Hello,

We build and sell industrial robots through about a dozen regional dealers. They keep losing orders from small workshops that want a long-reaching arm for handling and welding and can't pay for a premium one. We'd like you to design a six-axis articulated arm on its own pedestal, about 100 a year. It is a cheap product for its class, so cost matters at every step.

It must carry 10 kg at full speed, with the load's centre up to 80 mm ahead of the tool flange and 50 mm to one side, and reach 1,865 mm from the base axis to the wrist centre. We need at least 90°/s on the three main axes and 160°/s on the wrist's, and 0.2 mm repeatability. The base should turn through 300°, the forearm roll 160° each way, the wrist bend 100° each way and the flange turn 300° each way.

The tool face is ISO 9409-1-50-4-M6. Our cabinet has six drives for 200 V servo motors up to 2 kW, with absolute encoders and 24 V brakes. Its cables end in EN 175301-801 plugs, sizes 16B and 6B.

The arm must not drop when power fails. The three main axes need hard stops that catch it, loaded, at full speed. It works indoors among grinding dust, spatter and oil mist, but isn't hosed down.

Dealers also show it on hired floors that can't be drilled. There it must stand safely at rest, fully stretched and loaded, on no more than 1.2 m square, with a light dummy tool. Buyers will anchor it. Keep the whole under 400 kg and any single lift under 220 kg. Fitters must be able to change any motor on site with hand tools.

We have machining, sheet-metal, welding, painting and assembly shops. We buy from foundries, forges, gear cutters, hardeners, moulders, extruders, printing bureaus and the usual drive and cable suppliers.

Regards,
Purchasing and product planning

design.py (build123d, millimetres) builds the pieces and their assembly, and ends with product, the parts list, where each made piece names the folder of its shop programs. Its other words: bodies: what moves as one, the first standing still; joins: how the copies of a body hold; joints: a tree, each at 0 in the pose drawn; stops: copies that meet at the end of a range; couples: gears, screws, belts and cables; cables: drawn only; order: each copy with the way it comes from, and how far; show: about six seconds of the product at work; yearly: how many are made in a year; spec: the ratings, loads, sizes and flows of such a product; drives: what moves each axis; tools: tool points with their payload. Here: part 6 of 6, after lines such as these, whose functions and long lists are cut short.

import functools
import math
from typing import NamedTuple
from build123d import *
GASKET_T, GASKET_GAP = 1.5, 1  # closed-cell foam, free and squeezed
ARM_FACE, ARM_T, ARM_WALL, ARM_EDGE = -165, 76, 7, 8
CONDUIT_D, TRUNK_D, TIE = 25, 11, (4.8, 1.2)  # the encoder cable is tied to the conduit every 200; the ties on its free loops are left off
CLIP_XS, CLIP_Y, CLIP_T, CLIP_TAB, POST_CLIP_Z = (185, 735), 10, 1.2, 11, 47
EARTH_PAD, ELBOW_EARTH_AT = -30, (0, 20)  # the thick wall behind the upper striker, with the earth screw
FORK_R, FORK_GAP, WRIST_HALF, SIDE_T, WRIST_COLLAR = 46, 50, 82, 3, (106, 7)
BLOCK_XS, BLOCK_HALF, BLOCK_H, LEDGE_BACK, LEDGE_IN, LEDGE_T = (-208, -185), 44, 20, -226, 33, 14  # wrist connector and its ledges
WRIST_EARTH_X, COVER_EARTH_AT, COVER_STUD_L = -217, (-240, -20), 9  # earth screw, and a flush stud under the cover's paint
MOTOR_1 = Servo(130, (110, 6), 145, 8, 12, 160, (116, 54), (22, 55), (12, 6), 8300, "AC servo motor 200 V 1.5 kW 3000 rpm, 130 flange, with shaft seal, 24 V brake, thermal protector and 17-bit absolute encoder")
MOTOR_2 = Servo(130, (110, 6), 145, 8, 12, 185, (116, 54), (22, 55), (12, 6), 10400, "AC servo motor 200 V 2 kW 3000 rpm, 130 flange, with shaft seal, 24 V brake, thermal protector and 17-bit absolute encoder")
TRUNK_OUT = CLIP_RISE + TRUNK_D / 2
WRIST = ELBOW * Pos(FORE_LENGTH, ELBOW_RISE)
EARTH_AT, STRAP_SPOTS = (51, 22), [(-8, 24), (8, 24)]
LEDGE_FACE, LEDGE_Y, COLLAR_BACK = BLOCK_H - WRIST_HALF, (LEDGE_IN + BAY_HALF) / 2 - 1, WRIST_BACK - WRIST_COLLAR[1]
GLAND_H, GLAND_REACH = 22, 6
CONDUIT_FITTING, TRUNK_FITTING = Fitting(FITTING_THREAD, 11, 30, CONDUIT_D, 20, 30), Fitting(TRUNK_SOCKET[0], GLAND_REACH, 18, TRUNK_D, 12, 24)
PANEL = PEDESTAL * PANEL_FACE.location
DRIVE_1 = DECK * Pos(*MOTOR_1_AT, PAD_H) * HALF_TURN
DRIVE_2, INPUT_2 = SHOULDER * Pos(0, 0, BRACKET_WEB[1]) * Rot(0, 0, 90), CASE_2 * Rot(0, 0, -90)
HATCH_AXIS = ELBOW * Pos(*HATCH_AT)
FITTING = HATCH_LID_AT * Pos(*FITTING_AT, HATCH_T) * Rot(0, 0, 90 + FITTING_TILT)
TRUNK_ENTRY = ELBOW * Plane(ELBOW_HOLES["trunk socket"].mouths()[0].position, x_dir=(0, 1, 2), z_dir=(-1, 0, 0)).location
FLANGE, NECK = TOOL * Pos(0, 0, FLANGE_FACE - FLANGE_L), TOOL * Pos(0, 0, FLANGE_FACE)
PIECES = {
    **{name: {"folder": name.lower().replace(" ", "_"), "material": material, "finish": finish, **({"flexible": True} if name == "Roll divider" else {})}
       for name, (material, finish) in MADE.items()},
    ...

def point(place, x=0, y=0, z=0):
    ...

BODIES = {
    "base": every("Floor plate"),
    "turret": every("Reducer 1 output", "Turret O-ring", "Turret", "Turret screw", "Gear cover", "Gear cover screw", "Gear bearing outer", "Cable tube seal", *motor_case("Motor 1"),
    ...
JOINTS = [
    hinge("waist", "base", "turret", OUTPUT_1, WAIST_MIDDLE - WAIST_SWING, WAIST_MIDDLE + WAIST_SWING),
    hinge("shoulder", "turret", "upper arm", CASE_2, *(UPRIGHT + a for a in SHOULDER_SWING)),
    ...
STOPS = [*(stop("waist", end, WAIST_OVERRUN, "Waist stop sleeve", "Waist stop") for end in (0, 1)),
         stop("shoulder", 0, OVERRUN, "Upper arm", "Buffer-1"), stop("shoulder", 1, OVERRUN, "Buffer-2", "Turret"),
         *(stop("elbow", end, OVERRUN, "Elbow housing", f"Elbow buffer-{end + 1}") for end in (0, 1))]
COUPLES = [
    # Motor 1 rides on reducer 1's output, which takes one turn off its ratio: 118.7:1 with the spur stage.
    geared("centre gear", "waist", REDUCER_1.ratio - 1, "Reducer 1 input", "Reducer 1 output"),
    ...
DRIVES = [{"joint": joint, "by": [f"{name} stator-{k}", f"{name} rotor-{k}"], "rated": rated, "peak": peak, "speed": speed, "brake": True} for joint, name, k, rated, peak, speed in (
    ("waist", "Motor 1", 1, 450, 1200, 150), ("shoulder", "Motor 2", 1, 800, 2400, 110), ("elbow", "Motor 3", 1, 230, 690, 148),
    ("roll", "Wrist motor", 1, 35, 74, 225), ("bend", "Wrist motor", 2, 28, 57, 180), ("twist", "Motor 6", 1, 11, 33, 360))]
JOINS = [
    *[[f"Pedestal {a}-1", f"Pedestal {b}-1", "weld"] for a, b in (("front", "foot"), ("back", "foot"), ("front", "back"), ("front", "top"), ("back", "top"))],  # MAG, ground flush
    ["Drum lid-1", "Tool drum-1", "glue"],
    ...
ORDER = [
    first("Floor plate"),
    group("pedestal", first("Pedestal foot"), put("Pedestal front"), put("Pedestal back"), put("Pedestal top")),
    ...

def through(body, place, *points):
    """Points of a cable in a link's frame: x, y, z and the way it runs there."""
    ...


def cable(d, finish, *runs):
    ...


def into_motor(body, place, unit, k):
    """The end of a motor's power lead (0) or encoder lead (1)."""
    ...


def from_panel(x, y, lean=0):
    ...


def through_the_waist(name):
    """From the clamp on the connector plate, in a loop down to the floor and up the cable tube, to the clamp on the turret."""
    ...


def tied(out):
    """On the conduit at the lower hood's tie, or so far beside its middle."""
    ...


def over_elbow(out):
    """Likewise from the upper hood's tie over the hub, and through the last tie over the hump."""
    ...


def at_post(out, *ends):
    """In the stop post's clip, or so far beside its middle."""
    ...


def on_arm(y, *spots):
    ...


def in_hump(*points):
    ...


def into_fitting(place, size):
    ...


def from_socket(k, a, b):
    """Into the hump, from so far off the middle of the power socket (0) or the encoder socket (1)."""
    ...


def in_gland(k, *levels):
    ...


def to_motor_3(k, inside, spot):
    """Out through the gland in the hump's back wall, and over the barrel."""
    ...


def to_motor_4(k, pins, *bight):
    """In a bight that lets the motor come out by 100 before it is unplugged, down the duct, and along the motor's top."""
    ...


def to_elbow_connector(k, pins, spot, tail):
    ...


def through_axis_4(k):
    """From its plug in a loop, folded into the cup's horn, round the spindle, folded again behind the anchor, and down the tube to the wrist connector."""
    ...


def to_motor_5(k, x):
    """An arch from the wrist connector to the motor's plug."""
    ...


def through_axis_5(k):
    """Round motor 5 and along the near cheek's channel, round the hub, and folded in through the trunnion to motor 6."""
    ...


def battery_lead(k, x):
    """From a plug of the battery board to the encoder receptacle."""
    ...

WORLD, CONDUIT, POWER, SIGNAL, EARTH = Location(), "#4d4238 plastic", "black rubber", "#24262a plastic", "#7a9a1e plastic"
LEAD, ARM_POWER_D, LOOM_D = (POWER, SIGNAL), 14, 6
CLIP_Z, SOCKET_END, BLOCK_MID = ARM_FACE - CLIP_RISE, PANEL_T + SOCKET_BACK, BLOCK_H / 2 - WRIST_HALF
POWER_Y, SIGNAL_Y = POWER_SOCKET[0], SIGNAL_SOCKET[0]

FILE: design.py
# Supply: the cabinet's six servo drives (3 x 200 V, behind a 25 A breaker), its fused 24 V 5 A brake rail and its fused 5 V 2 A encoder rail.
# Its two-channel stop chain opens both mains contactors and the brake rail, so that every brake closes.
# The battery board's 3.6 V cell keeps the encoders' turn counts while the 5 V is off.
#   motor  drive, rated / peak   power, earth and brake, from the power receptacle       encoder and battery, from the encoder receptacle
#   1      9 / 27 A, 2.5 mm2     own 12 lead                                             own 6 lead
#   2      12 / 36 A, 2.5 mm2    own 12 lead                                             own 6 lead
#   3      4.4 / 13 A, 1 mm2     14 cable in the conduit, arm power plug, 8 lead         11 cable beside the conduit, arm encoder plug, 5 lead
#   4      1.6 / 5 A, 0.5 mm2    as 3, then a 6 lead down the duct                       as 3, then a 5 lead down the duct
#   5      1.6 / 5 A, 0.5 mm2    as 3, elbow connector, 3 x 19 flat, wrist connector     as 3, elbow connector, 3 x 14 flat, wrist connector
#   6      0.9 / 3 A, 0.5 mm2    as 5, then 2 x 14 flat through the trunnion             as 5, then 2 x 14 flat through the trunnion
# The 14 cable has 12 phases, 8 brake cores of 0.25 mm2 and an earth; the 11 cable has 4 screened sets of 6 x 0.14 mm2, which also report the thermal protectors.
# The 3 x 19 has 6 phases, 4 brake cores and an earth in two rows; the 3 x 14 has two of the screened sets.
# Waist: the harness is clamped with the axis at its middle; 340 degrees on the 820 between the clamps are +-210 a metre, in cable rated for 360; the liner is 29% full.
# Shoulder and elbow: the conduit hangs free outside the upper arm's face, and crosses the arm's plane only at the stop post's clip and over the elbow's hump, which the arm doesn't reach.
# Axes 4 and 5: the clock springs' moving turns bend at 11 and 8 times their thickness at the least, and nothing twists.
# Earth cores end on the screws of the connector plate, the elbow housing and the wrist housing, and on the wiring cover's stud; each power lead has one for its motor.
# The conduit is corrugated, the 14 cable runs on inside it, the loom in the hump is of laced cores, and the earth cores end in ring lugs; all are drawn as plain cables without twist
CABLES = [
    cable(ARM_POWER_D, POWER, from_panel(-2, POWER_Y - 3, 0.15), through_the_waist("arm power"), through("turret", WORLD, (39, -60, 789, 0.54, -0.69, -0.49)), at_post(0, -14)),
    cable(CONDUIT_D, CONDUIT, at_post(0, -14, 6), tied(0),
          on_arm(CLIP_Y, (CLIP_XS[0] - 6, CLIP_Z), (CLIP_XS[0] + 6, CLIP_Z), (335, -136), (565, -136), (CLIP_XS[1] - 6, CLIP_Z), (CLIP_XS[1] + 6, CLIP_Z)),
          over_elbow(0), in_hump((50, 257, 61, -0.27, -0.5, 0.75)), into_fitting(FITTING, CONDUIT_FITTING)),

    cable(TRUNK_D, SIGNAL, from_panel(-10, SIGNAL_Y - 6), through("base", PANEL, (-14, -36, -50, 0, -1, -0.07)), through_the_waist("arm encoders"),
          through("turret", WORLD, (41, -40, 791, 0.62, -0.78, 0)), at_post(TRUNK_OUT, -6, 6), tied(TRUNK_OUT),
          on_arm(CLIP_Y + TRUNK_OUT, *((x, ARM_FACE - TRUNK_D / 2) for x in (CLIP_XS[0] - 6, CLIP_XS[1] + 6))),
          over_elbow(TRUNK_OUT), in_hump((16, 263, 48, -0.7, -0.66, 0.26)), into_fitting(TRUNK_ENTRY, TRUNK_FITTING)),
    cable(MOTOR_1.leads[0], POWER, from_panel(0, POWER_Y + 11), through_the_waist("power 1"), into_motor("turret", DRIVE_1, MOTOR_1, 0)),
    cable(MOTOR_1.leads[1], SIGNAL, from_panel(5, SIGNAL_Y), through("base", PANEL, (11, -35, -46, 0.14, -0.83, -0.55)), through_the_waist("encoder 1"), into_motor("turret", DRIVE_1, MOTOR_1, 1)),
    cable(MOTOR_2.leads[0], POWER, from_panel(16, POWER_Y - 1), through_the_waist("power 2"), through("turret", WORLD, (-35, 38, 788, -0.64, 0.76, -0.07), (-81, 104, 823, -0.64, 0.14, 0.75)),
          into_motor("turret", DRIVE_2, MOTOR_2, 0)),
    cable(MOTOR_2.leads[1], SIGNAL, from_panel(16, SIGNAL_Y), through("base", PANEL, (24, -37, -32, 0, -1, 0.06)), through_the_waist("encoder 2"),
          through("turret", WORLD, (-44, 34, 790, -0.35, 0.84, 0.43), (-76, 128, 846, -0.34, 0.81, 0.47)), into_motor("turret", DRIVE_2, MOTOR_2, 1)),
    cable(4, EARTH, from_panel(34, POWER_Y + 8), through("base", PANEL, (42, -2, -32, 0.35, 0.94, 0), (*EARTH_AT, -6, 0, 0, 1))),
    battery_lead(0, -8), battery_lead(1, -18),
    # The loom's bights let the junction lid be lifted with its socket
    cable(2.5, EARTH, from_socket(0, -1, -10), in_hump((93, 152, 20, 0.66, 0.75, -0.05), (95, 188, 25, -0.17, 0.9, -0.4), (91, 202, -13, -0.43, -0.06, -0.9)),
          through("elbow housing", HATCH_AXIS * Pos(*ELBOW_EARTH_AT, EARTH_PAD), (3, 0, 6, -1, -0.3, -0.6))),
    cable(LOOM_D, POWER, from_socket(0, 10, -5), in_hump((96, 152, 0, 0.17, 0.25, -0.95), (74, 171, -26.5, -0.78, 0.64, 0.07), (55, 184, 1, -0.19, -0.09, 1)), in_gland(0, -GLAND_REACH)),
    to_motor_3(0, [], (-34, 155, 47, -0.3, -0.55, 0.8)), to_motor_3(1, from_socket(1, -4, 3) + in_hump((56, 175, -2, 0, 0, 1)), (-36, 124, 57, -0.1, -0.6, 0.8)),
    to_motor_4(0, (-7, 8), (75, 200, -6, 0.95, 0.2, -0.23), (102, 187, -1, 0.3, -0.86, 0.4), (73, 152, 12, -1, -0.13, 0)),
    to_motor_4(1, (4, 2), (64, 198, -13, 0.95, 0, 0.34), (85, 175, -7, -0.1, -1, 0.05), (62, 155, -10, -1, -0.15, -0.15)),
    to_elbow_connector(0, (3, 10), (67, 175, 2, 0.28, -0.08, -0.95), (6, 0)), to_elbow_connector(1, (-1, -3), (74, 187, -20, 1, 0, 0.15), (-5, 3)),
    through_axis_4(0), through_axis_4(1),
    cable(2.5, EARTH, through("forearm", WRIST, (BLOCK_XS[0], 22, BLOCK_MID + 4, -1, 0, 0), (WRIST_EARTH_X - 3, LEDGE_Y - 3, LEDGE_FACE - 3, 0, 1, 0))),
    # The cover's earth lead lets it be held 80 away
    cable(2.5, EARTH, through("forearm", WRIST, (BLOCK_XS[0], 10, BLOCK_MID, -1, 0, 0), (-248, 20, -55, -0.6, 0.3, 1), (-248, 22, -25, 1, -0.2, 0.7), (-232, 6, -20, 0, -1, 0), (-232, -28, -45, -0.2, 0, -1),
                              (*COVER_EARTH_AT, COVER_STUD_L - WRIST_HALF - GASKET_GAP, -0.2, 0.5, -1))),
    to_motor_5(0, -194), to_motor_5(1, -203), through_axis_5(0), through_axis_5(1),
]

product = {
    "name": "Six-axis industrial arm on its pedestal",
    "yearly": 100,
    "pieces": PIECES,
    "bodies": BODIES,
    "joins": JOINS,
    "joints": JOINTS,
    "stops": STOPS,
    "couples": COUPLES,
    "drives": DRIVES,
    "tools": [{"on": "Tool flange-1", "at": point(NECK), "payload_kg": 10}],
    "cables": CABLES,
    "order": ORDER,
    "show": [{"move": {"waist": -60, "shoulder": 22, "elbow": 14, "bend": 21}, "seconds": 1.3},
             {"move": {"waist": 10, "shoulder": -50, "elbow": 20, "roll": 100, "bend": 60, "twist": 180}, "seconds": 1.6},
             {"move": {"waist": 115, "shoulder": 22, "elbow": 14, "roll": 0, "bend": 21, "twist": 360}, "seconds": 1.6},
             {"move": {"waist": 0, "shoulder": 0, "elbow": 0, "roll": 0, "bend": 0, "twist": 0}, "seconds": 1.7}],
    "spec": {"grams": 337000, "mates": [["Tool flange-1", "PCD 50"]]},
}
